**Hand-over after the visit: mobile friction feeder for a folder-gluer**

Carton plants want to lay a leaflet or booklet on each blank while it runs through their folder-gluer. Today people do it by hand. Finishing departments will buy the feeder as an accessory and roll it from line to line. I expect 30 a year. Works cost should stay near €15,000.

- **Pieces:** 60 x 60 mm cards up to A4, up to 8 mm thick. The stack is 550 mm high and weighs up to 36 kg.
- **Speed:** pieces leave at 180 m/min.
- **Host:** cartons run 780 to 880 mm above the floor. Pieces must come down at 12 to 22 degrees, set to suit the job, at least 650 mm in from the host's outer face. That face is closed up to 500 mm. Below this height we get a strip of floor 550 mm deep.
- **Across the feeder:** at most 1,350 mm along the host. The laying point must shift at least 400 mm in that direction.
- **Moving it:** at most 170 kg, rolled by one person. It stands free with a full stack, since nothing may be bolted to the host. Empty, it should pass the usual 10 degree tilt test.
- **Setting:** one operator changes the job without tools.
- **Supply:** 230 V, 300 W, and air at 6 bar. The host gives a start signal and encoder pulses at 24 V. Emergency stops on the feeder must join the host's stop loop.
- **Surroundings:** paper dust, two shifts, indoors.

Our own shop has saws, lathes, machining centres, a router, laser, press brake, welding, powder coating and an electrical bench. Regular suppliers do castings, forgings, extrusions, gears, springs, mouldings, rubber and printed parts.

The designer's answer:

**What the overhang does**

The laying point is 650 mm inside the host, but I may stand only on a 550 mm strip. I estimate 57 kg of lifted machinery, 31 kg of it in head and outfeed. With the stack, 67 kg hangs about 0.37 m ahead of the columns at 22 degrees: 67 x 9.81 x 0.37 = 243 N m, say 240. Base, beam and tilt follow from this moment. At the free end of the crosswise travel, head, stack and saddle also hang 0.49 m beside the columns: 72 x 9.81 x 0.49 = 346 N m, which the lift's guides must take as well.

**A base that is ballast**

The base is a 650 x 450 x 20 mm steel plate, 46 kg, on four swivel castors. From the columns' middle it reaches 250 mm toward the host and 200 mm back. Loaded, I expect 176 kg with its centre 134 mm toward the host, and the front wheels can trail back to 212 mm. At full forward tilt 58 mm are left. The same plate in aluminium weighs 16 kg. It would leave 31 mm, and the empty feeder would tip at about 10 degrees, with nothing to spare. A 40 mm steel plate would add 46 kg to my estimate of 140 kg and break the 170 kg limit.

Everything lifted is therefore mostly aluminium. The cabinet stands beside the columns on two 40 x 80 rails, which keeps the strip shallow.

**Two columns, pushing and pulling**

One column would have to take both moments in a single guide. Fully raised, its guide faces are 282 mm apart, so each would see 240 / 0.282 = 850 N from the forward overhang and 346 / 0.282 = 1.2 kN from the sideways one. Two columns, 104 mm apart, halve that.

Each has an extruded inner profile sliding in acetal, and a Tr16 x 4 screw turned by a 24 V gear motor. At 3 N m and 35 % efficiency a screw gives 2π x 3 x 0.35 / 0.004 = 1.65 kN. Below 50 % efficiency it holds without a brake.

The overhang tries to pull the rear column up, so a double-row bearing holds each screw both ways. If the guides gave no help, the front screw would carry 240 / 0.104 + 912 / 2 = 2.8 kN with a full stack, which is too much. Empty it is 1.4 kN, before friction in the guides. Height is to be set before loading until a test shows how much the guides take. Without their help a full stack needs 3 x 2.8 / 1.65 = 5.1 N m, so stronger gear motors and couplings must go in unless the guides take the difference.

**Crosswise travel and tilt by hand**

These are set once per job. Two more motor axes would eat into the €15,000, so both get handwheels. The saddle runs on two size 15 rails in an 850 mm beam and travels 450 mm. At the free end the feeder is 1,195 mm across; 200 mm more travel would break the 1,350 limit. At 4 mm a turn, the full travel takes 112.5 turns, which I accept.

The beam's floor is a closed box because the head twists it. With 277 N m about its axis, the 5 mm wall sees 277,000 / (2 x 2,594 x 5) = 11 MPa, away from the screw holes.

The head hangs on two 25 mm pins, and an M12 spindle tilts it 15 degrees either way from 18. At full forward tilt the spindle pulls about 1.8 kN. Its most loaded piece is the 4 mm pin in the rear collar: 1,800 / (2 x 12.57) = 72 MPa in shear.

**Pulling one sheet from under 36 kg**

Three rubber belts draw the lowest piece under a separator that turns against it. At a paper friction of 0.3 the stack drags with 353 x 0.3 = 106 N, or 2.6 N m at the belts' 25 mm radius. Belts sliding on a plain bed at similar friction would double that to 5.3 N m.

The servo gives 1.27 N m x 70/20 = 4.4 N m. So two ball-bearing rollers carry the stack through the belts, and only a short suction bed lies ahead of them.

Separator and outfeed nip are 52 mm apart, so a 60 mm card is gripped before it is let go. Both upper shafts adjust from 0 to 10 mm. Each is set by a knob at either end, with counters so that the ends stay level.

**One servo for feed and outfeed**

A second servo and amplifier would cost more than a toothed belt. The 30:20 belt runs the outfeed 1.5 times as fast as the feed, which opens a gap between pieces. At 3,000 rpm the outfeed shaft turns at 1,286 rpm: π x 0.049 x 1,286 = 198 m/min.

Four elastic belts in two pairs carry the piece 510 mm to the tip. There a soft wheel, held down by its own weight, presses it on the carton. The outfeed hinges 5 degrees up and 45 down, apart from the magazine's angle.

**Making thirty a year**

Thirty sets don't repay moulds or casting patterns.

- Side plates, saddle and outfeed arms are routed from 6061 tooling plate. This asks for inside corners that a cutter can leave, and bearing seats that open to one face.
- Blocks are milled, with most cross threads tapped in jigs.
- Rollers, hubs and collars are turned. Bearing seats are cut in the same chucking as the rim where it must run true.
- Rails and posts are sawn profile. Column, inner profile and beam have special sections and will probably need extrusion dies.
- Cabinet and cover are laser-cut and bent DC01, welded, then coated.

Motors, screws, guides, bearings, belts, chains, counters and switchgear are bought.

**Leads that follow three movements**

The servo's 8 mm cable rises in a standing chain. Sensor lead, stop lead and air hose hang in a second one. From the lifted plate they run in a free loop under the head, long enough for the crosswise travel. Stop buttons on panel and head sit in series with the host's loop, and a contactor cuts servo and lift.

**Building and serving it**

Base and lift come first, then beam, cabinet and panel. The head is built on its far side plate, closed with the near one and hung on its pins. The tilt drive is pinned on a bench, because its front collar has no room for an anvil once in its fork.

To change feed belts, the cover and the drive belts come off, the jack screws are slackened, the bed's near cheek is unscrewed and slid aside, the set screws of rollers and collars are loosened, and the shafts are drawn out on the cover's side. The belts then leave between the side plates.

**Check against the brief**

- Formats: met, below about 100 mm width only with the outfeed belts moved in. Guides open 48 to 252 mm, the rear rest 54 to 321 mm, the gap to 10 mm. Magazine guides reach 640 mm above the belts.
- 36 kg stack: its drag takes 2.6 of the servo's 4.4 N m. Whether the rest covers separator, outfeed, suction and starting has to be worked out. Lifting it awaits the guides' test or stronger motors.
- 180 m/min: met, 198.
- Carton height and angle: met. The tip's underside goes down to 755 mm at 12 degrees and up to 904 at 22. With the head flatter than about 16 degrees, the pressing wheel reaches the carton only if the outfeed is hinged up a little.
- Reach: met, at least 660 mm beyond the castors between 12 and 22 degrees.
- Floor strip: met, 536 mm with the castors at their worst.
- Width and crosswise travel: met, 1,195 and 450 mm.
- Mass: to be weighed. I estimate 140 kg, but adding up the pieces gives nearer 155 of the 170 allowed. Whether one person can roll that on 50 mm castors is to be tested.
- Standing free when full: to be tested. I estimate 78 mm in hand at 18 degrees and 58 at full forward tilt. A base that reached only 200 mm toward the host would leave 10 there, which is less than the doubt in the masses. The 50 mm more, front castors included, give 10 + 50 - 2 for their own 5 kg = 58 mm.
- 10 degree tilt test: met by estimate, still to be tested. Wheeled outfeed first, the empty feeder has its centre 125 mm inside the front wheels and about 480 mm up: arctan (125 / 480) = 14.6 degrees. Without the 50 mm more in front it would tip at 9.2. Both hold for the lowered lift; fully raised, the centre lies 57 / 140 x 300 = 122 mm higher, and 11.7 degrees remain.
- No tools: partly missed. The outfeed belts leave 82 mm between them, so pieces narrower than about 100 mm need them moved closer with a key. The pressing wheel's place along its rail needs one too. Hand levers must replace these screws, and the belt rollers must follow their arms; how they then grip the shafts has to be worked out. So has the wheel's clamp, because its bracket's screw lies behind the wheel's arm, where a knob has no room. Knurled screws set the upper arms' resting height and the sensor's place by hand. The inner nip wheels stand 2 mm apart in the middle, so the belts can close to 36 mm and each take 12 mm of a 60 mm card. With 20 mm between the wheels the belts would stop 54 mm apart, with only 3 mm of the card on each.
- 300 W: to be tested. Feeding under a full stack takes about 240 W at the shaft while the belts run. That leaves 60 W for losses, other drag and the 24 V devices, so the draw over a feeding cycle must first be worked out.
- Stop loop: met in the circuit; its safety level is still to be validated.
- Host signals and air: met. Start signal and encoder pulses enter through isolated 24 V inputs, and a regulator takes the 6 bar.
- Dust: partly met. The bearings are sealed except the tilt spindle's thrust bearing. A plate on its fork keeps falling dust off it, but it stays open behind, where a shield must be added. A strip covers most of the beam's opening. Filter mats lie behind the cabinet's vents and need changing, and the cabinet's heat must be tested with them in place.
- Two shifts: not shown. Feed belts, separator tyres and the lift's guides need a wear test.
- Cost: not costed. Purchases, dies and hours have to be added up against the €15,000. Hand-set axes, the single servo and mould-free processes serve it.

**Open points**

- The tipping tests, full and empty. They hold up release until the feeder has passed them.
- Hand clamps for the outfeed belts and the pressing wheel, which the model that follows still lacks. They hold it up too.

design.py (build123d, millimetres) builds the pieces and their assembly, and ends with product, the parts list, where each made piece names the folder of its shop programs. Its other words: bodies: what moves as one, the first standing still; joins: how the copies of a body hold; joints: a tree, each at 0 in the pose drawn; stops: copies that meet at the end of a range; loops: pins that close a linkage; couples: gears, screws, belts and cables; followers: pushed along until they touch; springs: their two ends; cables: drawn only; order: each copy with the way it comes from, and how far; show: about six seconds of the product at work; bends: pressed aside as the other moves; carries: the load of its use; yearly: how many are made in a year; spec: the ratings, loads, sizes and flows of such a product; drives: what moves each axis; tools: tool points with their payload. Part 1 of 6:

FILE: design.py
"""Mobile friction feeder for a folder-gluer: lift, traverse and tilt carry a servo head with a long belt outfeed."""

import math

from build123d import *


# ---------------------------------------------------------------- standard sizes

PITCH = {3: 0.5, 4: 0.7, 5: 0.8, 6: 1, 8: 1.25, 10: 1.5, 12: 1.75, 9.73: 0.907}  # ISO 261; 9.73 is G1/8
CLEAR = {3: 3.4, 4: 4.5, 5: 5.5, 6: 6.6, 8: 9}  # ISO 273
SINK = {4: 7.5, 5: 9.5, 6: 11, 8: 14.5}  # counterbores for ISO 4762
CAP_HEAD = {3: 5.5, 4: 7, 5: 8.5, 6: 10, 8: 13}
BUTTON_HEAD = {3: (5.7, 1.65), 4: (7.6, 2.2), 5: (9.5, 2.75), 6: (10.5, 3.3), 8: (14, 4.4)}
SUNK_HEAD = 2.24  # ISO 10642, times the thread
KEY = {3: 2.5, 4: 3, 5: 4, 6: 5, 8: 6}
WASHER = {5: (5.3, 10, 1), 8: (8.4, 16, 1.6)}  # ISO 7089
BEARING = {6000: (10, 15.1, 26, 8), 6002: (15, 20.4, 32, 9), 3201: (12, 18, 32, 15.9), "6x17": (6, 10, 17, 9)}  # bore, inner ring, outside, width
SLOT = {40: (8.1, 4.5, 20, 7, 12.2), 30: (6.1, 3, 15, 5, 9.2), 20: (5.1, 1.8, 11, 3, 6.3)}  # opening, lip, width, shoulder, depth
CORE = {40: 8, 30: 6, 20: 5}  # the thread that a profile's core takes
SLOT_NUT = {40: (22, 13.5, 6.4, 4), 30: (17, 10.6, 5, 3.2), 20: (11.5, 8, 3.7, 2.4)}  # length, width, thickness, upright edge
LEVER = {5: (45, 14, 10, 4, 20, 30), 8: (63, 18.5, 13, 6, 26, 39)}  # length, hub, collar, seat, hub's top, tip's top
LEAD = 0.5  # lead-in chamfer
MILLED_R = 5.5  # inside corners left by a 10 mm cutter
CAP_T = 4  # profile end caps
STANDOFF_THREAD = 12.5  # how deep a long standoff is tapped
RUN = 0.05  # play of a running fit
TIGHT = 0.04  # interference of a press fit
N7, M7 = 0.02, 0.01  # by how much a bearing's seat is smaller than its ring; the small bearings have less play to lose
RIBS = 0.08  # a plastic plug's ribs, drawn as they lie folded in their hole
SQUEEZE = 0.5  # by how much a soft plug or sleeve is larger than its hole
SEAT = {size: ring[2] - (N7 if ring[2] > 30 else M7) for size, ring in BEARING.items()}
THICK_WASHER, WELD_NUT = (5.3, 15, 2), (10, 4)  # DIN 7349 and DIN 929, M5
HEX_M8, HEX_HEAD, THIN_NUT = 13, 5.3, 4  # ISO 4017 and ISO 4035

# ---------------------------------------------------------------- base

BASE_L, BASE_W, BASE_T, BASE_R, BASE_BEVEL = 650, 450, 20, 20, 4
BASE_Y = -25  # the plate's middle: it reaches further toward the host, against tipping
CASTOR_D, CASTOR_W, CASTOR_H, CASTOR_TRAIL, CASTOR_HEAD, CASTOR_STEM = 50, 18, 70, 22, 36, 12
CASTOR_DRILL = 16.5  # the tap drill's point stays under the base's top face
DECK = CASTOR_H + BASE_T
CASTOR_IN = 16  # the stems, from the base's edges
CASTORS = [(x, y) for x in (CASTOR_IN, BASE_L - CASTOR_IN) for y in (BASE_Y + CASTOR_IN - BASE_W / 2, BASE_Y + BASE_W / 2 - CASTOR_IN)]
RAIL_X, RAIL_L, RAIL_Y = 418, 494, 176
RAIL_TOP = DECK + 80
RAIL_BOLTS = [(x, side * RAIL_Y) for side in (-1, 1) for x in (445, 555)]
CROSS_X, CROSS_L = (674, 885), 2 * RAIL_Y - 40
CABLE_BAR_X = 610  # lies across the front rail, its cap flush with the rail's side
CABLE_BAR_L = 100  # it ends short of the hanging chain

# ---------------------------------------------------------------- lift

COLUMN_X, COLUMN_Y = 500, 52
COLUMN_L = 611
LENS_L, LENS_W, LENS_BULGE, LENS_NOSE, LENS_WALL = 170, 76, 79, 15, 3
LENS_GROOVE = 68
COLUMN_PORTS = [(x, y) for x in (-52, 52) for y in (-15, 15)]
GUIDE_L, GUIDE_W, GUIDE_R, GUIDE_PLAY = 82, 58, 8, 0.3  # the column's bore
LIMIT_X, LIMIT_Z = 18, (235, 525)  # tapped M8: limit switches in the rear column, the carrier on the front one
MAGNET = (8, 2)  # trips them
LEAD_OUT_X, LEAD_OUT_Z, LEAD_OUT_D = -8, 10, 10  # way out for the motor's lead
INNER_L, INNER_W, INNER_R, INNER_WALL, INNER_CORNER = 76, 52, 6, 4, 14  # it reaches down round the drive
INNER_PORTS = [(x * (INNER_L / 2 - INNER_R), y * (INNER_W / 2 - INNER_R)) for x in (-1, 1) for y in (-1, 1)]
STAND_D, STAND_H, STAND_STUD, STAND_PORTS = 10, 155, 20, [(-27, 0), (27, 0)]
DRIVE_GAP, FLANGE_T, FLANGE_SINK, THRUST_T, THRUST_WEB, THRUST_SLOT = 1.5, 8, 4.2, 61, 20, 30  # round the drive; its flange and its bearing block
RETAINER_T, RETAINER_SCREWS = 4, [(x, y) for x in (-19, 19) for y in (-12, 12)]
GEAR_MOTOR_D, GEAR_MOTOR_L, GEAR_MOTOR_PCD, GEAR_MOTOR_BOSS, GEAR_MOTOR_SHAFT = 42, 131, 35, 25, 22
COUPLING_D, COUPLING_L, COUPLING_HUB, COUPLING_GRIP, COUPLING_BORES = 20, 30, 12, 11, (8, 10)  # each shaft ends 1 short of the spider
LOCK_NUT = (12, 22, 8)  # M12 x 1
SCREW_D, SCREW_LEAD = 16, 4  # Tr16 x 4
NUT_D, NUT_L, NUT_FLANGE, NUT_FLANGE_W, NUT_FLANGE_T, NUT_HOLES = 22, 24, 44, 24, 8, 16
NUT_Z, NUT_BLOCK_SCREWS, STOP_WASHER = 248, (-10, 10), (8.4, 21, 4)
SHOE_Z, SHOE_T, SHOE_FLOOR = 20, 30, 6
COLUMN_CAP_T, LIFT_STROKE = 12, 300
PLATE_Z, PLATE_T = DECK + COLUMN_L + COLUMN_CAP_T, 15  # column plate
PLATE_OUTLINE = [(378, -86), (650, -86), (650, 60), (700, 105), (700, 163), (630, 163), (590, 105), (415, 105), (378, 20)]
RISER_L, RISER_H, RISER_WINDOW = 170, 40, (110, 66)  # lifts the beam until the tilted head passes over the columns
VALVE, VALVE_X, VALVE_Z = (18, 50, 20), 594, 575  # behind the carrier
CLIP_T, CLIP_W, CLIP_TAB, CLIP_D, SMALL_CLIP_D = 1.4, 12, 15, 14.2, 4.2
PLATE_CLIP, HEAD_CLIP, SENSOR_CLIPS = (390, -70), (-130, -100), [((-130, 55), 0), ((-85, 100), 90)]
CARRIER_X, CARRIER_Z, CARRIER_T, CARRIER_TAB = (450, 655), (352, 722), 4, (492, 548, 314)
CONTROL_X, CONTROL_Z, CONTROL, LUG_T = 480, 374, (60, 40, 330), 2.5
REGULATOR_X, REGULATOR_Z = 530, 342

# ---------------------------------------------------------------- traverse

BEAM_X, BEAM_Y, BEAM_Z = -144, COLUMN_Y, PLATE_Z + PLATE_T + RISER_H  # it lies over the rear column
BEAM_L = 850
BEAM_W, BEAM_H, BEAM_WALL = 106, 82, 5
BEAM_FLOOR, BEAM_DECK, BEAM_HOLLOW = 34, 6, 76  # the floor is a closed box, which takes the head's twist
BEAM_GROOVES = (19, 67)
BEAM_PORTS = [(y, z) for y in (-46, 46) for z in (8, 26)]
BEAM_BOLTS = [(COLUMN_X + x, y) for x in (-70, 70) for y in (-45, 45)]
HOUSING_L, HOUSING_W, HOUSING_H, HOUSING_SINK = 55, 110, 98, 25
TONGUE_L, TONGUE_W, STRIP_W, STRIP_T, STRIP_HOLES = 16, 48, 74, 3, 17
TRACK_Y, TRACK_L, TRACK_W, TRACK_H, TRACK_PITCH, TRACK_HOLES, TRACK_TAP = 28, 810, 15, 12.5, 60, 14, 7  # low size 15 rails, tapped from below
BLOCK_L, BLOCK_W, BLOCK_H, BLOCK_HOLES, BLOCK_X = 57, 34, 24, 26, (-85, 55)
SLIDER_L, SLIDER_W, SLIDER_T, SLIDER_SINK, CHEEK_L, CHEEK_T, CHEEK_HOLES = 240, 94, 19, 13.5, 70, 9, (-40, -15, 10)
SLIDER_Z, CHEEK_Y = BEAM_FLOOR + BLOCK_H, (SLIDER_W - CHEEK_T) / 2
TRAVERSE_Z = 62  # the lead screw over the beam's underside
BUFFER_D, BUFFER_L, BUFFER_Y, BUFFER_Z = 15, 30, 35, 67
BUFFER_STANDOFF = 100  # at the crank's end the buffers stand off, and stop head and stack short of the panel
CRANK_TAIL, END_FLOAT = 107, 0.6  # the lead screw's end float outlasts the sawn beam's tolerance
SADDLE_Z, SADDLE_T, SADDLE_L, SADDLE_NOTCH = BEAM_Z + BEAM_H + 7, 15, 250, 60
SADDLE_FRONT, SADDLE_WING, SADDLE_BACK, SADDLE_REAR = -70, -5, 100, 145
WIPER_L, WIPER_H, WIPER_GAP, WIPER_HOLES = 24, 26, 0.2, 30
HANDWHEEL_D, HANDWHEEL_HUB, HANDWHEEL_L = 100, 26, 40
COUNTER, COUNTER_HUB_L = (22, 33, 22), 27

# ---------------------------------------------------------------- head
# In the head's own frame u runs with the leaflets, v stands square on the feed belts, and z points to the red cover.

HEAD_X, HEAD_Y, HEAD_Z, SLOPE = 227, -472, 847, 18
INSIDE, SIDE_T = 160, 15
OUTSIDE = INSIDE + SIDE_T
SIDE_OUTLINE = [(-385, -226), (60, -64), (60, 160), (-76, 160), (-140, 137), (-140, 89), (-488, -37), (-469, -88), (-431, -96)]
SIDE_R = 8
COVER_OUTLINE = [(-379, -217), (57, -58), (57, 153), (-70, 153), (-133, 130), (-133, 86), (-379, -4)]
COVER_H, COVER_T, COVER_STEP, COVER_END = 55, 1.5, 4, 6  # the walls along these two edges are welded in
COVER_SCREWS = [(-369, -15), (-369, -199), (41, 135), (41, -51)]
POST_D = 11  # the cover's posts
STOP_BOX, STOP_BOX_AT, STOP_BOX_LUGS = (68, 68, 53), (-116, -12), 41  # outside the far plate, on the operator's side

PIVOT, PIVOT_D, PIVOT_FLANGE, PIVOT_FLANGE_T, PIVOT_PCD = (-339, -164), 25, 48, 6, 37
BUSH_D, BUSH_FLANGE, BUSH_FLANGE_T, PIVOT_PLAY = 28, 35, 1.5, 0.2
TILT, TILT_LOCK_R, TILT_LOCK_ANGLE = 15, 50, 160
TILT_ARM_T, TILT_ARM_BOSS, TILT_ARM_BOLTS = 15, 22, (-57, -19)
TILT_ARM_Z = INSIDE - BUSH_FLANGE_T - PIVOT_PLAY
TILT_NUT, TILT_SWIVEL_Y, TILT_THREAD, TILT_THREAD_L, TILT_TIP, TILT_SPINDLE_L = (-417, -75), 122, 12, 105, 36, 282
SWIVEL_D, SWIVEL_FLATS, TILT_NUT_D, FORK_LUG, FORK_R, FORK_BASE = 25, 16, 20, 12, 16, 12
SADDLE_FORK_H, SADDLE_FORK_R, SADDLE_FORK_GAP, SADDLE_FORK_BOLTS, HEAD_FORK_GAP, HEAD_FORK_BASE, FORK_SEAT = 26, 19, 26.4, 39, 16, 10, 8.5
TILT_COLLAR_D, TILT_COLLAR_L = 20, 14
TILT_SPINDLE_CHAMFER = 1  # as deep as the thread, to find the nut
TILT_DRIVE_SWING = 1  # degrees that the spindle is raised about its nut while it is screwed in
THRUST_BEARING, THRUST_WASHER_T = (12, 26, 9), 2.7  # 51101, which takes the spindle's pull
REAR_BEAM = (-323, -75)
TIE_D, TIES = 16, [(-95, -66), (-165, -66), (-40, -78)]  # all outside the feed belts

SHAFT_D, SHAFT_FLAT, SHAFT_END, ROLL_R = 15, INSIDE - 14, INSIDE + 13, 25  # ROLL_R: over the belts
FEED, IDLER, OUTFEED = (-46, -ROLL_R), (-228, -ROLL_R), (6, -ROLL_R)  # the shortest sheet reaches from the separator into the nip
GAP, GAP_RANGE = 0.5, 10
SEPARATOR, NIP = (FEED[0], ROLL_R + GAP), (OUTFEED[0], ROLL_R)
SEAT_DEPTH, SEAT_RELIEF, SEAT_EYE = 12, 27, 17
BEARING_Z = INSIDE + SEAT_DEPTH - BEARING[6002][3]
COLLAR_D, COLLAR_L, COLLAR_NOSE, COLLAR_NOSE_L = 26, 10, 19, 17
WINDOW_W, WINDOW_R, SLIDE_BELOW, SLIDE_ABOVE, SLIDE_FLANGE, SLIDE_FLANGE_T = 40, 4, 20, 45, 46, 3
SPINDLE_D, SPINDLE_V, SPINDLE_L, SPINDLE_THREAD, STOP_COLLAR_D, STOP_COLLAR_L = 8, 58, 141, 26, 14, 15
SPRINGS = {  # wire, outside, working coils, free length, fitted length
    "Gap spring": (1.4, 12.5, 9, 47, 34.5), "Nip spring": (1.4, 12.5, 9, 47, 35), "Hold-down spring": (1, 10, 7, 32, 22),
}
WINDOW_V = (ROLL_R - SLIDE_BELOW, ROLL_R + SLIDE_ABOVE + SPRINGS["Nip spring"][4])
STOP_COLLAR_V, COLLAR_WINDOW_W = WINDOW_V[1] + 8, 22  # the collar bears on the floor of a window of its own
JACK_L, JACK_OUT, TAKE_UP = 25, 15, 3  # jack screws stretch the feed belts, and slacken them to be changed
KEEPERS = [(-14, 32), (14, 32)]  # washers that keep the idler's slides in their windows while its shaft is out
JACK_U = IDLER[0] + SLIDE_ABOVE + JACK_OUT
IDLER_WINDOW_U = (IDLER[0] - SLIDE_BELOW - TAKE_UP, JACK_U + HEX_HEAD)
SIDE_TOP = SIDE_OUTLINE[2][1]
KNOB_D, KNOB_L, KNOB_BORE, COUNTER_PIN = 20, 16, 12, 9

FEED_BELT_T, FEED_BELT_W, FEED_BELT_Z, CROWN = 3, 28, (-36, 0, 36), 0.3
SUCTION_U, SUCTION_V, SUCTION_SLOT, SUCTION_HOLE = (-112, -72), (-42, -5), (26, 12, 8), 8  # the slot lies under the shortest sheet
SUCTION_SCREWS = [(-106, -34), (-78, -34)]
BED_W, BED_CHEEK_T, BED_CHEEK_U, BED_CHEEK_V = 106, 10, (-188, -72), (-80, -6)
BED_ROLLER_D, BED_ROLLER_L, BED_AXLE_D = 32, 102, 13  # they carry the stack through the belts
BED_ROLLERS = [(u, -FEED_BELT_T - BED_ROLLER_D / 2) for u in (-176, -133)]
TYRE_T, TYRE_W, TYRE_SQUEEZE, HUB_BOSS, HUB_BOSS_L = 5, 15, 0.4, 26, 8
SEPARATOR_Z, NIP_Z = (3,), (1, 92)
BELT_T, BELT_W, BELT_Z = 1, 20, (-51, 51)

SERVO_W, SERVO_L, SERVO_PILOT, SERVO_PCD, SERVO_SHAFT, SERVO_SHAFT_L, SERVO_FLANGE_T = 60, 112, 50, 70, 14, 30, 7
SERVO_ANGLE, SERVO_C = 24, 201  # the motor from the feed shaft
MOTOR_PLATE, MOTOR_BOLTS, MOTOR_SLOT = (114, 68, 8), [(u, v) for u in (-45, 45) for v in (-13, 13)], 8
MOTOR_SPACER = (5.3, 12, 20)
SERVO_Z = OUTSIDE + MOTOR_SPACER[2]
TOOTH_PITCH, PULLEY_L, PULLEY_FLANGE, TIMING_W = 5, 19, 1.5, 15  # HTD 5M
SERVO_TEETH, OUTFEED_TEETH = (70, 20), (30, 20)  # the feed shaft's pulley first; 3000 rpm give the outfeed 200 m/min
FLANGED_TO, PULLEY_WEB, PULLEY_HUB, PULLEY_RIM = 48, 7, 38, 9  # larger pulleys have a web and no flanges
CORD_Z, OUTFEED_BELT_Z, SERVO_BELT_Z = OUTSIDE + 1, OUTSIDE + 9, OUTSIDE + 29  # the three belt planes under the cover
CORD_D, CORD_GROOVE, CORD_PULLEY_L, CORD_PITCH = 3, 3.15, 7, (35, 56)
KEY_W, KEY_L, KEYWAY = 5, 16, 3  # DIN 6885 A

BRIDGE = (-22, 125)
GUIDE_Z, GUIDE_WIDE, GUIDE_T, GUIDE_U, GUIDE_TOP = 41, 37, 1.5, -49, 640
GUIDE_DEEP, GUIDE_DEEP_TOP, GUIDE_WEB = 42, 12, 64
GUIDE_TOE = GAP_RANGE + 1  # passes the thickest booklet
SIDE_GUIDE = [(-349, -16), (-270, -16), (-254, 1.5), (-94, 1.5), (-94, 80), (-138, 80), (-349, 2)]
SIDE_GUIDE_Z, SIDE_GUIDE_T, RIDER, RIDER_LIP, RIDER_PRONG = 55, 8, (54, 35, 26), 8, 31
RIDER_SINK, RIDER_SCREWS = 17.5, [(-15, 28), (15, 28)]
GUIDE_ROWS, GUIDE_ROW_PITCH, GUIDE_SCREWS = (364, 612), 10, (167, 184)
HOLDER = (28, 12, 6)
SLIDE_STRIP = (14, 3, 212, 668)
FOOT_W, FOOT_T, FOOT_V = 20, 12, (120, 194)
TOP_RAIL_V, TOP_RAIL_END, HANGER_T, HANGER_W = 78, 530, 12, 20
WHEEL_PIVOT, WHEEL_GUIDE, WHEEL_AXLE, WHEEL_TAIL, WHEEL_SCREW_U = 410, 487, (583, 59), 318, 367
WHEEL_ARM_Z, WHEEL_ARM_T, WHEEL_ARM_W, WHEEL_SWING = -24.5, 4, 22, 12
WHEEL_D, WHEEL_W, WHEEL_RIM, WHEEL_HUB, WHEEL_BORE, WHEEL_SPOKES, WHEEL_SPOKE_T, WHEEL_SWEEP = 60, 25, 3.5, 25, 21, 14, 1.6, 30
KNOB_BRACKET_L, KNOB_BRACKET_TOP, KNOB_BRACKET_T, WHEEL_SCREW_L = 30, 112, 4, 40
SENSOR_U, SENSOR_SCREW_L = 265, 12

REAR_ARM_U, REAR_ARM_V = (-549, -261), -3
ARM_SEAT, ARM_SEAT_BOLTS, ARM_SEAT_STUDS = (100, 64, 17), 23, 36
REAR_FOOT_U, REAR_FOOT_T, REAR_LEVER_U, REAR_PIN_U = (-357, -279), 12, -339, -351
REAR_POST_U, REAR_POST_L, REAR_POST_LEAN = -300, 210, 4
REST_V, REST_REACH, REST_W, REST_LEVER = 107, 74, 16, 27  # along and from the post
SUPPORT_W, SUPPORT_T, SUPPORT_TOP, SUPPORT_DROP, SUPPORT_R, SUPPORT_SWEEP = 46, 4, 25, 72, 55, 55

BRACKET_T, BRACKET_HUB, BRACKET_U, BRACKET_V = 12, 23, (53, 102), (-47, 94)
FOLD, FOLD_R, FOLD_ANGLE, LEVER_STUD, FOLD_DISCS = (-5, 45), 42, -60, 32, (8.2, 16, 3.6)  # four disc springs, flat while the lever is tight
ROD_D, UPPER_ROD, LOWER_ROD = 12, (85, 37), (66, -23)
ROD_END, ROD_FLAT, ROD_SOCKET, ROD_FLOAT, STUD_D = 8, 106, 7, 0.25, 8
ROD_SLIDE_W, ROD_SLIDE_V, ROD_SLIDE_FLANGE, SPRING_WINDOW_W, SETTING_SCREW = 22, (-25, 29), (28, 2), 15, 35  # the slide is long, so that the overhung arms don't jam it
ROLLER_D, ROLLER_L, ROLLER_PLAY, ROLLER_PITCH, ROLLER_TIP = 22, 22, 0.5, 69, 516
ROLLER_V = ROLLER_D / 2 + BELT_T
UPPER_ROLLERS = [(113 + k * ROLLER_PITCH, ROLLER_V) for k in range(6)] + [(ROLLER_TIP, ROLLER_V)]
LOWER_ROLLERS = [(105 + k * ROLLER_PITCH, -ROLLER_V) for k in range(6)] + [(ROLLER_TIP, -ROLLER_V)]
RETURN_U = 63  # a roller that keeps each upper belt's return run 2 off the upper rod at every fold
RETURN_ROLLER = (RETURN_U, 2 * ROLL_R - ROLLER_V - 2 * (ROLL_R - ROLLER_V) * (RETURN_U - NIP[0]) / (ROLLER_TIP - NIP[0]))
ARM_T, ARM_H, ARM_BOSS = 10, 18, 13
AXLE_D, AXLE_L, WHEEL_AXLE_L, AXLE_HEAD, AXLE_HEAD_H, AXLE_THREAD_L = 6, 16, 30, 10, 4.5, 9.5  # ISO 7379
AXLE_SPACER = (6.1, 9)  # between arm and bearing

# ---------------------------------------------------------------- cabinet, panel and chains

CABINET_X, CABINET_SEAM, CABINET_END, CABINET_Y, CABINET_T = 658, 730, 965, 160, 2
CABINET_TOP = 600
CABINET_H = CABINET_TOP - RAIL_TOP - 2 * CABINET_T
VENT_Z, FILTER = (60, CABINET_H - 60), (190, 45, 5)  # in the lid, with a mat behind each group of vents
CABINET_RETURN, LID_SCREWS = 24, [(y, z) for y in (-147, 147) for z in (40, CABINET_H - 40)]
FLOOR_BOLTS = [(x, y) for x in CROSS_X for y in (-120, 120)]
TERMINAL_SCREWS = [(y, z) for y in (-130, 130) for z in (70, CABINET_H - 70)]
CHASSIS, CHASSIS_GAP = (268, 370), 12
CHASSIS_SCREWS = [(y, z) for y in (-124, 124) for z in (-172, 172)]
DIN_L, DIN_Y, DIN_Z, DIN_HOLES = 210, 26, (-55, 100), 95  # 35 mm top-hat rail
AMPLIFIER, AMPLIFIER_AT = (45, 170, 140), (-105, 50)
BOARD, BOARD_HOLES, BOARD_AT, BOARD_GAP = (100, 50, 1.6), [(x, y) for x in (-45, 45) for y in (-20, 20)], (-65, -152), 8
SUPPLY_TERMINAL, PLC_TERMINAL, HOST_TERMINAL = (-32, 17), (10, 17), (0, -17)  # on the board
INLET_X, INLET_Z, MAIN_SWITCH = 915, 70, (915, 60)  # the inlet in the rear wall, the switch in the roof
GROMMET_HOLE, GLAND_D, GLAND_L, HOST_PLUG = 25, 16, 9, (590, 0, 10)
EARTH_X, EARTH_Y, EARTH_Z, EARTH_L = 880, 100, 297, 14  # studs in the rear wall and the lid

MAST_X, MAST_Y, MAST_D, MAST_WALL, MAST_Z = 803, -195, 30, 3, (174, 1496)
CLAMP_Z, CLAMP_FLANGE, CLAMP_BOSS, CLAMP_L, CLAMP_BOLTS, DUCT_D = (198, 540), (100, 50, 10), 46, 58, 37, 16
PANEL, PANEL_R, PANEL_FRONT_T, PANEL_T = (270, 180, 60), 14, 10, 1.5
PANEL_Z, PANEL_OUT, PANEL_YAW, PANEL_LEAN = 1417, 120, -47, 20
PANEL_SCREWS = [(x, y) for x in (-122, 122) for y in (-80, 80)]
PANEL_SKIN, PANEL_CLAMP_W, PANEL_CLAMP_H, PANEL_CLAMP_BOLTS = 3, 50, 60, [(x, y) for x in (-17, 17) for y in (-18, 18)]
SCREEN_X, SCREEN, SCREEN_CUT, SCREEN_STUDS = -28, (194, 146, 8), (170, 120), [(x, y) for x in (-89, 89) for y in (-66, 66)]
BUTTON_X, BUTTON_PITCH, BUTTON_HOLE, BEZEL_H, BARREL_L = 88, 53, 22.3, 11, 40
STOP_Y, STOP_BARREL_L = 20, 18  # the stop button in the panel's left wall
STRIP_AT, TERMINAL_STRIP, TERMINAL_STRIP_HOLES = (48, 0), (18, 100, 13), 40  # in the panel
BEACON_D, BEACON_BASE, BEACON_LENS, BEACON_CAP = 52, 18, 52, 10
BEACON_SOCKET = (40, 20)

ARCH_X, ARCH_Y, ARCH_LINK = 665, 134, (50, 30, 51, 48, 22)  # link: width, height, pitch, and the heights of the fixed and the moving end bracket
LOOP_X, LOOP_Y, LOOP_LINK = 626, -36, (44, 24, 37, 22, 26)
ARCH_LINKS, LOOP_LINKS = (7, 7, 5), (11, 5, 14)  # in the fixed leg, the bend and the moving leg
ARCH_STRAIGHT, LOOP_STRAIGHT = (7, 1), (6, 13)  # links at each end that never reach the bend are drawn as one
ARCH_R, LOOP_R = [link[2] / 2 / math.sin(math.pi / 2 / links[1]) for link, links in ((ARCH_LINK, ARCH_LINKS), (LOOP_LINK, LOOP_LINKS))]
ARCH_Z, LOOP_Z = CABINET_TOP + ARCH_LINK[3] + ARCH_LINKS[0] * ARCH_LINK[2], CABINET_TOP - CABINET_T - LOOP_LINK[3] - LOOP_LINKS[0] * LOOP_LINK[2]
CHAIN_FOOT_T, CHAIN_BOLTS = 6, 24

# ---------------------------------------------------------------- frames and features

UP, DOWN, PLUS_X, MINUS_X, PLUS_Y, MINUS_Y = (0, 0, 1), (0, 0, -1), (1, 0, 0), (-1, 0, 0), (0, 1, 0), (0, -1, 0)
LOW, HIGH = (Align.CENTER, Align.CENTER, Align.MIN), (Align.CENTER, Align.CENTER, Align.MAX)
CUT = Mode.SUBTRACT


def polar(r, angle, centre=(0, 0)):
    return centre[0] + r * math.cos(math.radians(angle)), centre[1] + r * math.sin(math.radians(angle))


def spot(at, up=UP, right=None):
    """A place whose z points along up, and its x along right."""
    return Location(Plane(origin=at, z_dir=up, x_dir=right))


def point(frame, *at):
    return tuple(round(v, 9) for v in (frame * Pos(*at)).position)


def along(frame, way):
    return tuple(round(v, 9) for v in (frame * Pos(*way)).position - frame.position)


def at_z(z, points):
    return [(x, y, z) for x, y in points]


def on(up, *points):
    """Places for holes, on a face that looks along up."""
    return Locations(*[spot(p, up) for p in points])


def bore(d, depth, lead=0):
    Cylinder(d / 2, depth, align=HIGH, mode=CUT)
    if lead:
        Cone(d / 2, d / 2 + lead, lead, align=HIGH, mode=CUT)


def tapped(d, depth):
    """A blind thread, with its tap drill two pitches deeper."""
    bore(d, depth)
    bore(round(d - PITCH[d] + 0.01, 1), depth + 2 * PITCH[d])


def counterbored(d, depth, sink):
    bore(CLEAR[d], depth)
    bore(SINK[d], sink)


def countersunk(d, depth):
    bore(CLEAR[d], depth, (SUNK_HEAD * d + 0.1 - CLEAR[d]) / 2)


def half_section(*corners):
    """The sketch of a round piece, from (diameter, z) corners."""
    with BuildSketch(Plane.XZ) as half:
        Polygon(*[(d / 2, z) for d, z in corners], align=None)
    return half.sketch


def hull(*circles):
    """The outline round two circles (centre, radius), drawn into the open sketch."""
    (a, ra), (b, rb) = circles
    way = math.degrees(math.atan2(b[1] - a[1], b[0] - a[0]))
    turn = math.degrees(math.acos((ra - rb) / math.dist(a, b)))
    with BuildSketch() as shape:
        with BuildLine():
            ThreePointArc(polar(ra, way + turn, a), polar(ra, way + 180, a), polar(ra, way - turn, a))
            Line(polar(ra, way - turn, a), polar(rb, way - turn, b))
            ThreePointArc(polar(rb, way - turn, b), polar(rb, way, b), polar(rb, way + turn, b))
            Line(polar(rb, way + turn, b), polar(ra, way + turn, a))
        make_face()
    return shape.sketch


def curved_slot(centre, r, start, sweep, width):
    SlotArc(Edge.make_three_point_arc(*[polar(r, start + sweep * k, centre) for k in (0, 0.5, 1)]), width, mode=CUT)


HEAD = spot((HEAD_X, HEAD_Y, HEAD_Z), MINUS_X, (0, *polar(-1, SLOPE)))
SERVO = polar(-SERVO_C, SERVO_ANGLE, FEED)
SERVO_FRAME = Location((*SERVO, 0), SERVO_ANGLE)
TILT_LOCK = polar(TILT_LOCK_R, TILT_LOCK_ANGLE + SLOPE, PIVOT)
FOLD_LOCK = polar(FOLD_R, FOLD_ANGLE, OUTFEED)
PIVOT_BOLTS = [polar(PIVOT_PCD / 2, a) for a in (0, 120, 240)]
SERVO_BOLTS = [polar(SERVO_PCD / 2, a) for a in (45, 135, 225, 315)]
GEAR_MOTOR_BOLTS = [polar(GEAR_MOTOR_PCD / 2, a) for a in (45, 135, 225, 315)]
REAR_POST = Location((REAR_POST_U, REAR_ARM_V + 15 + REAR_FOOT_T, 0), REAR_POST_LEAN)
PANEL_MAST = Location((MAST_X, MAST_Y, PANEL_Z), PANEL_YAW)
PANEL_FACE = Location((0, -PANEL_OUT, 0), (90 - PANEL_LEAN, 0, 0))
PANEL_BACK = PANEL_FACE * Pos(0, 0, -PANEL[2])

# ---------------------------------------------------------------- standard parts


def make_screw(kind, d, length):
    tip = [(d, 0.12 * d - length), (0.78 * d, -length), (0, -length)]
    if kind == "Cap":
        head, top, key = [(0, d), (0.9 * CAP_HEAD[d], d), (CAP_HEAD[d], 0.9 * d), (CAP_HEAD[d], 0), (d, 0)], d, KEY[d]
    elif kind == "Button":
        wide, top = BUTTON_HEAD[d]
        head, key = [(0, top), (0.42 * wide, top), (0.72 * wide, 0.72 * top), (0.9 * wide, 0.4 * top), (wide, 0.15 * top), (wide, 0), (d, 0)], 0.55 * d
    elif kind == "Countersunk":
        head, top, key = [(0, 0), (SUNK_HEAD * d, 0), (d, (1 - SUNK_HEAD) * d / 2)], 0, 0.62 * d
    else:
        head, top, key = [(0, 0), (d, 0)], 0, d / 2
    with BuildPart() as screw:
        revolve(half_section(*head, *tip), Axis.Z)
        with BuildSketch(Plane.XY.offset(top)):
            RegularPolygon(key / 2, 6, major_radius=False)
        extrude(amount=-0.4 * d, mode=CUT)
    return screw.part


def make_jack_screw():
    with BuildPart() as screw:
        with BuildSketch():
            RegularPolygon(HEX_M8 / 2, 6, major_radius=False)
        extrude(amount=HEX_HEAD)
        revolve(half_section((0, 0), (8, 0), (8, 1 - JACK_L), (6, -JACK_L), (0, -JACK_L)), Axis.Z)
    return screw.part


def make_thin_nut():
    with BuildPart() as nut:
        with BuildSketch():
            RegularPolygon(HEX_M8 / 2, 6, major_radius=False)
            Circle(4, mode=CUT)
        extrude(amount=THIN_NUT)
    return nut.part


def make_spring(name):
    wire, outside, _, _, fitted = SPRINGS[name]
    return make_ring(outside - 2 * wire, outside, fitted)


def make_ring(inside, outside, length):
    with BuildPart() as ring:
        Cylinder(outside / 2, length, align=LOW)
        Cylinder(inside / 2, length, align=LOW, mode=CUT)
    return ring.part


def make_bearing_inner(size):
    inside, ring, _, width = BEARING[size]
    return make_ring(inside, ring, width)


def make_bearing_outer(size):
    _, ring, outside, width = BEARING[size]
    race = outside - ring + BEARING[size][0]
    with BuildPart() as outer:
        revolve(half_section((outside, 0), (outside, width), (race, width), (race, width - 0.3), (ring + 0.1, width - 0.3), (ring + 0.1, 0.3), (race, 0.3), (race, 0)), Axis.Z)
    return outer.part


def make_pin(d, length):
    with BuildPart() as pin:
        Cylinder(d / 2, length, align=LOW)
        chamfer(pin.edges().filter_by(GeomType.CIRCLE), d / 10)
    return pin.part


def make_key():
    with BuildPart() as key:
        with BuildSketch():
            SlotOverall(KEY_L, KEY_W)
        extrude(amount=KEY_W)
    return key.part


def make_slot_nut(module, d, short=0):
    length, width, thick, edge = SLOT_NUT[module]
    rib, low = SLOT[module][0] / 2 - 0.15, width / 2 - thick + edge
    with BuildPart() as nut:
        with BuildSketch(Plane.YZ):
            Polygon((0, -thick), (low, -thick), (width / 2, -edge), (width / 2, 0), (rib, 0), (rib, 0.8), (0, 0.8), align=None)
            mirror(about=Plane.YZ)
        extrude(amount=(short or length) / 2, both=True)
        Cylinder(d / 2, 3 * thick, mode=CUT)
    return nut.part


def make_end_cap(module, rows=1):
    with BuildPart() as cap:
        with BuildSketch():
            RectangleRounded(module, module * rows, module / 10)
        extrude(amount=CAP_T)
        chamfer(cap.edges().group_by(Axis.Z)[-1], 1)
        with GridLocations(0, module, 1, rows):
            Cylinder((core_d(module) + RIBS) / 2, 10, align=HIGH)
    return cap.part


def make_clamping_lever(d, stud):
    length, hub, collar, seat, hub_top, tip = LEVER[d]
    with BuildPart() as lever:
        for x, z, wide, high in [(0, 0.7 * hub_top, 0.62, 0.5), (0.3 * length, 0.86 * hub_top, 0.54, 0.42), (0.65 * length, tip - 0.42 * hub, 0.64, 0.44), (length, tip - 0.2 * hub, 0.68, 0.4)]:
            with BuildSketch(Plane((x, 0, z), x_dir=PLUS_Y, z_dir=PLUS_X)):
                Ellipse(wide * hub / 2, high * hub / 2)
        loft()
        revolve(half_section((0, hub_top), (0.75 * hub, hub_top), (0.88 * hub, hub_top - 1), (hub, seat), (collar, seat), (collar, 0), (d, 0), (d, -stud), (0, -stud)), Axis.Z)
    return lever.part


def make_thumb_screw(head, length):
    with BuildPart() as screw:
        revolve(half_section((0, 13), (head - 4, 13), (head, 11), (head, 6), (head - 4, 4), (10, 4), (10, 0), (5, 0), (5, 0.6 - length), (3.8, -length), (0, -length)), Axis.Z)
        with Locations((0, 0, 8.5)), PolarLocations(head / 2 + 0.6, 12):
            Cylinder(1.3, 9, mode=CUT)
    return screw.part


def make_axle(length):
    with BuildPart() as axle:
        top = length + AXLE_HEAD_H
        revolve(half_section((0, top), (AXLE_HEAD - 1, top), (AXLE_HEAD, top - 0.5), (AXLE_HEAD, length), (AXLE_D - 0.02, length), (AXLE_D - 0.02, 0), (5, 0), (5, -AXLE_THREAD_L), (0, -AXLE_THREAD_L)), Axis.Z)
        with BuildSketch(Plane.XY.offset(top)):
            RegularPolygon(1.5, 6, major_radius=False)
        extrude(amount=-2.4, mode=CUT)
    return axle.part


def make_standoff(d, length, stud):
    with BuildPart() as standoff:
        with BuildSketch():
            RegularPolygon(0.9 * d, 6, major_radius=False)
        extrude(amount=length)
        Cylinder(d / 2, stud, align=HIGH)
        with on(UP, (0, 0, length)):
            bore(d, min(length - 1.5, STANDOFF_THREAD))
    return standoff.part


def make_weld_nut():
    with BuildPart() as nut:
        with BuildSketch():
            RegularPolygon(WELD_NUT[0] / 2, 6, major_radius=False)
            Circle(2.5, mode=CUT)
        extrude(amount=WELD_NUT[1])
    return nut.part


def make_cable_sleeve(hole, length):
    with BuildPart() as sleeve:
        revolve(half_section((hole - 3, 2), (hole + 3, 2), (hole + 3, 0), (hole + SQUEEZE, 0), (hole + SQUEEZE, 1 - length), (hole - 1, -length), (hole - 3, -length)), Axis.Z)
    return sleeve.part


def make_gland_nut():
    with BuildPart() as nut:
        with BuildSketch():
            RegularPolygon(9.5, 6, major_radius=False)
            Circle(GLAND_D / 2, mode=CUT)
        extrude(amount=-5)
    return nut.part


def make_cable_gland():
    with BuildPart() as gland:
        with BuildSketch():
            RegularPolygon(9.5, 6, major_radius=False)
        extrude(amount=4)
        revolve(half_section((0, 20), (13, 20), (18, 16), (18, 0), (GLAND_D, 0), (GLAND_D, -GLAND_L), (0, -GLAND_L)), Axis.Z)
        Cylinder(4.5, 50, mode=CUT)
    return gland.part


def make_cable_clip(d):
    """The cables run along y; the tab points to +x."""
    with BuildPart() as clip:
        with BuildSketch(Plane.XZ):
            Rectangle(CLIP_TAB + 6, 2 * CLIP_T, align=(Align.MIN, Align.MIN))
            with Locations((0, d / 2 + CLIP_T)):
                Circle(d / 2 + CLIP_T)
                Circle(d / 2, mode=CUT)
        extrude(amount=CLIP_W / 2, both=True)
        with on(UP, (CLIP_TAB, 0, 2 * CLIP_T)):
            bore(CLEAR[5], 2 * CLIP_T)
    return clip.part


def make_earth_stud():
    """With its ring lugs and nut."""
    with BuildPart() as stud:
        revolve(half_section((0, 0), (8, 0), (8, 1), (14, 1), (14, 5), (6, 5), (6, EARTH_L), (0, EARTH_L)), Axis.Z)
        with BuildSketch(Plane.XY.offset(5)):
            RegularPolygon(5, 6, major_radius=False)
        extrude(amount=5)
    return stud.part


def make_grommet():
    with BuildPart() as grommet:
        hole, lip = GROMMET_HOLE, GROMMET_HOLE + 4
        revolve(half_section((19, 3), (lip - 2, 3), (lip, 0), (hole, 0), (hole, -CABINET_T), (lip, -CABINET_T), (lip - 2, -CABINET_T - 3), (19, -CABINET_T - 3)), Axis.Z)
    return grommet.part


def make_castor_head():
    with BuildPart() as head:
        revolve(half_section((0, CASTOR_STEM), (8, CASTOR_STEM), (10, CASTOR_STEM - 1), (10, 0), (CASTOR_HEAD - 4, 0), (CASTOR_HEAD, -2), (CASTOR_HEAD, -4), (12, -4), (12, -6.4), (17, -6.4), (17, -8.4), (0, -8.4)), Axis.Z)
    return head.part


def make_castor_fork():
    axle, inside = CASTOR_D / 2 - CASTOR_H, CASTOR_W + 4
    with BuildPart() as fork:
        with BuildSketch(Plane.XZ):
            Polygon((-14, -4.2), (16, -4.2), (CASTOR_TRAIL + 8, axle), (CASTOR_TRAIL - 7, axle - 4), align=None)
            with Locations((CASTOR_TRAIL, axle)):
                Circle(8)
        extrude(amount=inside / 2 + 2, both=True)
        with Locations((0, 0, -6.2)):
            Box(2 * CASTOR_D, inside, CASTOR_H, align=HIGH, mode=CUT)
        with Locations((0, 0, -4.2)):
            Cylinder(CASTOR_HEAD / 2, 2, align=HIGH)
        with BuildSketch(Plane.XZ):  # brake pedal
            Polygon((12, -12), (30, -12), (44, -20), (59, -18), (59, -22), (43, -24), (29, -16), (12, -16), align=None)
        extrude(amount=inside / 2, both=True)
        with Locations(spot((CASTOR_TRAIL, 0, axle), PLUS_Y)):
            Cylinder(3, inside + 8)
        Cylinder(6.1, 14, mode=CUT)
    return fork.part


def make_castor_wheel():
    with BuildPart() as wheel:
        with Locations(spot((CASTOR_TRAIL, 0, CASTOR_D / 2 - CASTOR_H), PLUS_Y)):
            Cylinder(CASTOR_D / 2, CASTOR_W)
            fillet(wheel.edges().filter_by(GeomType.CIRCLE), 4)
            Cylinder(CASTOR_D * 0.37, CASTOR_W, mode=CUT)
            Cylinder(CASTOR_D * 0.37, CASTOR_W / 2)
            Cylinder(7, CASTOR_W + 3.6)
            Cylinder(3.1, 2 * CASTOR_W, mode=CUT)
    return wheel.part


def make_handwheel(d):
    with BuildPart() as wheel:
        rim = HANDWHEEL_D - 24
        revolve(half_section((d, 0), (HANDWHEEL_HUB, 0), (HANDWHEEL_HUB, 22), (rim, 26), (rim, 22), (HANDWHEEL_D - 6, 22), (HANDWHEEL_D, 26), (HANDWHEEL_D, HANDWHEEL_L - 4), (HANDWHEEL_D - 6, HANDWHEEL_L), (rim, HANDWHEEL_L), (rim - 6, 32), (0, 32), (0, 24), (d, 24)), Axis.Z)
        with Locations((HANDWHEEL_D / 2 - 9, 0, HANDWHEEL_L - 1)):  # crank handle
            Cone(6, 9, 44, align=LOW)
        with on(MINUS_X, (-HANDWHEEL_HUB / 2, 0, 11)):
            bore(6, HANDWHEEL_HUB / 2)
    return wheel.part


def make_counter_case():
    wide, long, high = COUNTER
    with BuildPart() as case:
        with BuildSketch():
            with Locations((0, (long - wide) / 2)):
                RectangleRounded(wide, long, 3)
            Circle(7.1, mode=CUT)
        extrude(amount=high)
        with Locations((-COUNTER_PIN, 0, 0)):  # torque pin
            Cylinder(1.5, 4, align=HIGH)
        with Locations((0, long - wide / 2, high / 2)):
            Box(wide - 8, 2, high - 10, mode=CUT)
    return case.part


def make_counter_window():
    wide, long, high = COUNTER
    with BuildPart() as window:
        with Locations((0, long - wide / 2 - 0.25, high / 2)):
            Box(wide - 8, 1.5, high - 10)
    return window.part


def make_counter_hub(d):
    with BuildPart() as hub:
        add(make_ring(d, 14, COUNTER_HUB_L))
        with on(PLUS_X, (7, 0, COUNTER_HUB_L - 2.5)):
            bore(3, 7)
    return hub.part


# ---------------------------------------------------------------- slotted profiles


def core_d(module):
    return round(CORE[module] - PITCH[CORE[module]] + 0.01, 1)


def slotted_section(module, rows=1):
    opening, lip, width, shoulder, depth = SLOT[module]
    half = [(opening / 2, 1), (opening / 2, -lip), (width / 2, -lip), (width / 2, -shoulder), (width / 2 - depth + shoulder, -depth)]
    middles = [module * (k - (rows - 1) / 2) for k in range(rows)]
    faces = [((0, module * rows / 2), 0), ((0, -module * rows / 2), 180)] + [((side * module / 2, y), -90 * side) for side in (-1, 1) for y in middles]
    with BuildSketch() as section:
        RectangleRounded(module, module * rows, module / 10)
        with Locations(*[Location(at, angle) for at, angle in faces]):
            Polygon(*half[::-1], *[(-x, y) for x, y in half], align=None, mode=CUT)
        with GridLocations(0, module, 1, rows):
            Circle(core_d(module) / 2, mode=CUT)
        if module == 40:
            with GridLocations(30, module * rows - 10, 2, 2):
                RectangleRounded(5, 5, 1, mode=CUT)
        if rows == 2:
            Polygon((17, -7), (17, 7), (11, 7), (5, 13), (-5, 13), (-11, 7), (-17, 7), (-17, -7), (-11, -7), (-5, -13), (5, -13), (11, -7), align=None, mode=CUT)
    return section.sketch


def profile(module, length, rows=1, start=0, end=0):
    """A length of profile, its cores tapped so deep at the start and at the end."""
    cores = [(0, module * (k - (rows - 1) / 2)) for k in range(rows)]
    with BuildPart() as bar:
        extrude(slotted_section(module, rows), length)
        for up, z, depth in ((DOWN, 0, start), (UP, length, end)):
            if depth:
                with on(up, *at_z(z, cores)):
                    bore(CORE[module], depth)
    return bar.part


def make_rail():
    with BuildPart() as rail:
        add(profile(40, RAIL_L, 2))
        with on(PLUS_X, *[(20, 20, x - RAIL_X) for x in CROSS_X]):  # lets the key reach the cross members' screws
            bore(7, 40)
    return rail.part


def make_cross_member():
    return profile(40, CROSS_L, start=20, end=20)


def make_cable_bar():
    with BuildPart() as bar:
        add(profile(20, CABLE_BAR_L))
        with on(PLUS_Y, (0, 10, 20 - CAP_T)):  # lets the key reach its screw
            bore(4, 20)
    return bar.part


def make_rear_beam():
    return profile(40, 2 * INSIDE, 2, start=20, end=20)


def make_bridge():
    return profile(30, 2 * INSIDE, start=18, end=18)


def make_rear_arm():
    return profile(30, REAR_ARM_U[1] - REAR_ARM_U[0])


def make_rear_post():
    return profile(30, REAR_POST_L, start=18)


def make_top_rail():
    return profile(20, TOP_RAIL_END - BRIDGE[0] - 15 - HANGER_T, start=16)


# ---------------------------------------------------------------- base and lift


def column_frame(side):
    """The front column is side -1; the rear one is the same, turned round."""
    return Location((COLUMN_X, side * COLUMN_Y, DECK), 90 + 90 * side)


def on_columns(points):
    return [point(column_frame(side), x, y, 0)[:2] for side in (-1, 1) for x, y in points]


def make_base_plate():
    with BuildPart() as plate:
        with BuildSketch():
            with Locations((0, BASE_Y)):
                RectangleRounded(BASE_L, BASE_W, BASE_R, align=(Align.MIN, Align.CENTER))
        extrude(amount=BASE_T)
        chamfer(plate.edges().group_by(Axis.Z)[-1], BASE_BEVEL)
        with on(DOWN, *at_z(0, CASTORS)):
            bore(10, CASTOR_STEM + 2.5)
            bore(10 - PITCH[10], CASTOR_DRILL)
        with on(DOWN, *at_z(0, RAIL_BOLTS + on_columns(COLUMN_PORTS))):
            bore(CLEAR[8], BASE_T)
        with on(DOWN, *at_z(0, on_columns(STAND_PORTS))):
            bore(CLEAR[6], BASE_T)
    return plate.part


def lens_section(inset=0):
    reach, bulge = LENS_L / 2 - LENS_NOSE, LENS_BULGE / 2
    flank = (reach**2 + bulge**2 - LENS_NOSE**2) / (2 * (bulge - LENS_NOSE))
    x, y = polar(LENS_NOSE - inset, math.degrees(math.atan2(flank - bulge, reach)), (reach, 0))
    with BuildSketch() as lens:
        with BuildLine():
            for s in (1, -1):
                ThreePointArc((s * x, -s * y), (s * (LENS_L / 2 - inset), 0), (s * x, s * y))
                ThreePointArc((s * x, s * y), (0, s * (bulge - inset)), (-s * x, s * y))
        make_face()
        Rectangle(LENS_L, LENS_W, mode=Mode.INTERSECT)
    return lens.sketch

def make_column():
    with BuildSketch() as hollow:
        add(lens_section(LENS_WALL + 1))
        Rectangle(GUIDE_L + 2 * LENS_WALL + 2, LENS_W, mode=CUT)
        with Locations(*[(x, math.copysign(20, y)) for x, y in COLUMN_PORTS]):
            RectangleRounded(22, 25, 4, mode=CUT)
        fillet(vertices().filter_by(lambda v: abs(v.Y) > COLUMN_PORTS[-1][1]), 1.5)
    with BuildPart() as column:
        with BuildSketch():
            add(lens_section())
            add(hollow.sketch, mode=CUT)
            RectangleRounded(GUIDE_L, GUIDE_W, GUIDE_R, mode=CUT)
            with Locations(*COLUMN_PORTS):
                Circle(core_d(40) / 2, mode=CUT)
            with GridLocations(2 * LENS_GROOVE, 44, 2, 2):
                Rectangle(2.5, 10, mode=CUT)
        extrude(amount=COLUMN_L)
        with on(DOWN, *at_z(0, COLUMN_PORTS)):
            bore(8, 23)
        with on(UP, *at_z(COLUMN_L, COLUMN_PORTS[::3])):
            bore(8, 16)
        with on(MINUS_Y, *[(LIMIT_X, -LENS_W / 2, z) for z in LIMIT_Z]):
            bore(8, LENS_W / 2)
        with on(PLUS_Y, (LEAD_OUT_X, LENS_W / 2, LEAD_OUT_Z)):
            bore(LEAD_OUT_D, LENS_W / 2)
    return column.part


def bay_section(gap=0):
    """The hollow of the inner profile, less a gap all round."""
    with BuildSketch() as bay:
        Rectangle(INNER_L - 2 * (INNER_WALL + gap), INNER_W - 2 * (INNER_WALL + gap))
        chamfer(bay.vertices(), INNER_CORNER - gap / 2)
    return bay.sketch


INNER_Z = SHOE_Z + SHOE_FLOOR
INNER_H = PLATE_Z - DECK - INNER_Z


def make_inner_profile():
    with BuildPart() as inner:
        with BuildSketch():
            RectangleRounded(INNER_L, INNER_W, INNER_R)
            add(bay_section(), mode=CUT)
            with Locations(*INNER_PORTS):
                Circle(core_d(30) / 2, mode=CUT)
        extrude(amount=INNER_H)
        for up, z in ((DOWN, 0), (UP, INNER_H)):
            with on(up, *at_z(z, INNER_PORTS)):
                bore(6, 20)
        for side in (-1, 1):
            with on((0, side, 0), *[(x, side * INNER_W / 2, NUT_Z + NUT_L / 2 - INNER_Z) for x in NUT_BLOCK_SCREWS]):
                countersunk(6, INNER_WALL)
    return inner.part


def make_motor_stand():
    """One of two pillars. They give a little sideways, so that the screw lines itself up with its nut."""
    top = STAND_H + STAND_STUD
    with BuildPart() as stand:
        revolve(half_section((0, 0), (STAND_D, 0), (STAND_D, STAND_H), (4.6, STAND_H), (4.6, STAND_H + 2), (6, STAND_H + 2), (6, top - 0.7), (4.6, top), (0, top)), Axis.Z)
        with on(DOWN, (0, 0, 0)):
            tapped(6, 17)
        with on(PLUS_Y, (0, STAND_D / 2, 30)):  # for a tommy bar
            bore(4, STAND_D)
    return stand.part


def make_motor_flange():
    with BuildPart() as flange:
        extrude(bay_section(DRIVE_GAP), FLANGE_T)
        with on(DOWN, (0, 0, 0)):
            bore(GEAR_MOTOR_BOSS, 3, LEAD)
            bore(12, FLANGE_T)
        with on(UP, *at_z(FLANGE_T, GEAR_MOTOR_BOLTS)):
            counterbored(4, FLANGE_T, FLANGE_SINK)
        with on(UP, *at_z(FLANGE_T, STAND_PORTS)):
            bore(6.1, FLANGE_T)
    return flange.part


def make_thrust_block():
    """A bridge over the coupling, with the lift screw's fixed bearing."""
    with BuildPart() as block:
        extrude(bay_section(DRIVE_GAP), THRUST_T)
        Box(THRUST_SLOT, INNER_W, THRUST_T - THRUST_WEB, align=LOW, mode=CUT)
        with on(UP, (0, 0, THRUST_T)):
            bore(SEAT[3201], BEARING[3201][3], LEAD)
            bore(SEAT_RELIEF, THRUST_WEB)
        with on(UP, *at_z(THRUST_T, RETAINER_SCREWS)):
            tapped(4, 10)
        with on(DOWN, *at_z(0, STAND_PORTS)):
            tapped(6, STAND_STUD - FLANGE_T + 2)
    return block.part


def make_bearing_retainer():
    with BuildPart() as retainer:
        with BuildSketch():
            add(bay_section(DRIVE_GAP))
            Circle(SEAT_RELIEF / 2, mode=CUT)
            with Locations(*RETAINER_SCREWS):
                Circle(CLEAR[4] / 2, mode=CUT)
        extrude(amount=RETAINER_T)
    return retainer.part


def make_lift_coupling():
    with BuildPart() as coupling:
        Cylinder(COUPLING_D / 2, COUPLING_L, align=LOW)
        for d, up, z in zip(COUPLING_BORES, (DOWN, UP), (0, COUPLING_L)):
            with on(up, (0, 0, z)):
                bore(d, COUPLING_HUB)
            with on(PLUS_Y, (0, COUPLING_D / 2, abs(z - COUPLING_GRIP / 2))):
                bore(4, COUPLING_D / 2)
    return coupling.part


def make_gear_motor():
    with BuildPart() as motor:
        d, boss = GEAR_MOTOR_D, GEAR_MOTOR_BOSS - RUN
        revolve(half_section((8.1, 2.5), (boss, 2.5), (boss, 0), (d, 0), (d, -50), (d - 1, -51), (d - 1, 14 - GEAR_MOTOR_L), (d - 6, 14 - GEAR_MOTOR_L), (d - 6, -GEAR_MOTOR_L), (0, -GEAR_MOTOR_L), (0, -14), (13, -14), (13, -10), (8.1, -10)), Axis.Z)
        with on(UP, *at_z(0, GEAR_MOTOR_BOLTS)):
            bore(4, 8)
    return motor.part


def make_gear_motor_shaft():
    with BuildPart() as shaft:
        revolve(half_section((0, GEAR_MOTOR_SHAFT), (8, GEAR_MOTOR_SHAFT), (8, -10.1), (12.8, -10.1), (12.8, -13.9), (0, -13.9)), Axis.Z)
        with Locations((0, 5, 4)):
            Box(8, 4, GEAR_MOTOR_SHAFT, align=LOW, mode=CUT)
    return shaft.part


def make_thrust_housing_washer():
    inside, outside, high = THRUST_BEARING
    with BuildPart() as washer:  # with the ball cage
        t = THRUST_WASHER_T
        revolve(half_section((inside + 1, 0), (outside, 0), (outside, t), (outside - 2, t), (outside - 2, high - t), (inside + 3, high - t), (inside + 3, t), (inside + 1, t)), Axis.Z)
    return washer.part


def make_thrust_shaft_washer():
    return make_ring(THRUST_BEARING[0], THRUST_BEARING[1] - 0.2, THRUST_WASHER_T)


COUPLING_Z, LIFT_SCREW_Z = STAND_H + GEAR_MOTOR_SHAFT - COUPLING_GRIP, STAND_H + FLANGE_T + THRUST_T
LIFT_SCREW_TOP, LIFT_SCREW_NECK = NUT_Z + NUT_L + LIFT_STROKE - LIFT_SCREW_Z, BEARING[3201][3] + LOCK_NUT[2] + 1


def make_lift_screw():
    """Its origin is the shoulder on the bearing. The nut runs on from the top, where a washer is then screwed on as the upper stop."""
    d, tail, end = BEARING[3201][0], COUPLING_BORES[1], COUPLING_Z + COUPLING_L - COUPLING_GRIP - LIFT_SCREW_Z
    with BuildPart() as screw:
        revolve(half_section((0, end), (tail - 1, end), (tail, end + LEAD), (tail, -LIFT_SCREW_NECK), (d, -LIFT_SCREW_NECK), (d, 0), (SCREW_D, 0), (SCREW_D, LIFT_SCREW_TOP), (0, LIFT_SCREW_TOP)), Axis.Z)
        with Locations((0, tail / 2 + 1, end)):  # flat for the coupling
            Box(tail, 4, COUPLING_GRIP, align=LOW, mode=CUT)
        with on(UP, (0, 0, LIFT_SCREW_TOP)):
            bore(8, 15)
    return screw.part


def make_lead_nut():
    with BuildPart() as nut:
        with BuildSketch():
            SlotOverall(NUT_FLANGE, NUT_FLANGE_W)
            with GridLocations(2 * NUT_HOLES, 0, 2, 1):
                Circle(CLEAR[5] / 2, mode=CUT)
        extrude(amount=NUT_FLANGE_T)
        Cylinder((NUT_D - RUN) / 2, NUT_L, align=HIGH)
        Cylinder(SCREW_D / 2 + RUN, 3 * NUT_L, mode=CUT)
    return nut.part


def make_nut_block():
    with BuildPart() as block:
        with BuildSketch():
            add(bay_section(0.1))
            fillet(vertices(), MILLED_R)
        extrude(amount=NUT_L)
        with on(DOWN, (0, 0, 0)):
            bore(NUT_D, NUT_L, LEAD)
        with on(DOWN, (-NUT_HOLES, 0, 0), (NUT_HOLES, 0, 0)):
            tapped(5, 14)
        for side in (-1, 1):
            with on((0, side, 0), *[(x, side * (INNER_W / 2 - INNER_WALL - 0.1), NUT_L / 2) for x in NUT_BLOCK_SCREWS]):
                tapped(6, 9.5)
    return block.part


def make_guide_shoe():
    """A cup round the inner profile's foot; the drive stands in its opening."""
    with BuildPart() as shoe:
        with BuildSketch():
            RectangleRounded(GUIDE_L - GUIDE_PLAY, GUIDE_W - GUIDE_PLAY, GUIDE_R)
        extrude(amount=SHOE_T)
        chamfer(shoe.edges().group_by(Axis.Z)[-1], 1)
        with BuildSketch(Plane.XY.offset(SHOE_FLOOR)):
            RectangleRounded(INNER_L + 0.1, INNER_W + 0.1, INNER_R)
        extrude(amount=SHOE_T, mode=CUT)
        with BuildSketch() as opening:
            add(bay_section())
            fillet(opening.vertices(), MILLED_R)
        extrude(amount=SHOE_FLOOR, mode=CUT)
        with on(DOWN, *at_z(0, INNER_PORTS)):
            countersunk(6, SHOE_FLOOR)
    return shoe.part


def make_column_cap():
    with BuildPart() as cap:
        with BuildSketch():
            add(lens_section())
            RectangleRounded(INNER_L + GUIDE_PLAY, INNER_W + GUIDE_PLAY, INNER_R, mode=CUT)
        extrude(amount=COLUMN_CAP_T)
        with on(UP, *at_z(COLUMN_CAP_T, COLUMN_PORTS[::3])):
            countersunk(8, COLUMN_CAP_T)
    return cap.part


def make_magnet():
    with BuildPart() as magnet:
        Cylinder(MAGNET[0] / 2, MAGNET[1], align=LOW)
    return magnet.part


def make_limit_switch():
    with BuildPart() as switch:
        revolve(half_section((0, -8), (8, -8), (8, 16), (7, 16), (7, 24), (0, 24)), Axis.Z)
        with BuildSketch():
            RegularPolygon(6.5, 6, major_radius=False)
        extrude(amount=4)
    return switch.part


ARCH_BOLTS = [(ARCH_X + s * CHAIN_BOLTS, ARCH_Y) for s in (-1, 1)]
LOOP_BOLTS = [(LOOP_X, LOOP_Y + s * CHAIN_BOLTS) for s in (-1, 1)]


def make_column_plate():
    with BuildPart() as plate:
        with BuildSketch():
            Polygon(*PLATE_OUTLINE, align=None)
            fillet(vertices(), 8)
        extrude(amount=PLATE_T)
        with on(UP, *at_z(PLATE_T, on_columns(INNER_PORTS))):
            counterbored(6, PLATE_T, 7)
        with on(UP, *[(x, BEAM_Y + y, PLATE_T) for x, y in BEAM_BOLTS]):
            bore(CLEAR[8], PLATE_T)
        with on(UP, *at_z(PLATE_T, ARCH_BOLTS + LOOP_BOLTS + [(PLATE_CLIP[0] + CLIP_TAB, PLATE_CLIP[1])])):
            bore(5, PLATE_T)
        with on(UP, (ARCH_X, ARCH_Y, PLATE_T)):  # the servo's cable
            bore(24, PLATE_T, 1)
    return plate.part
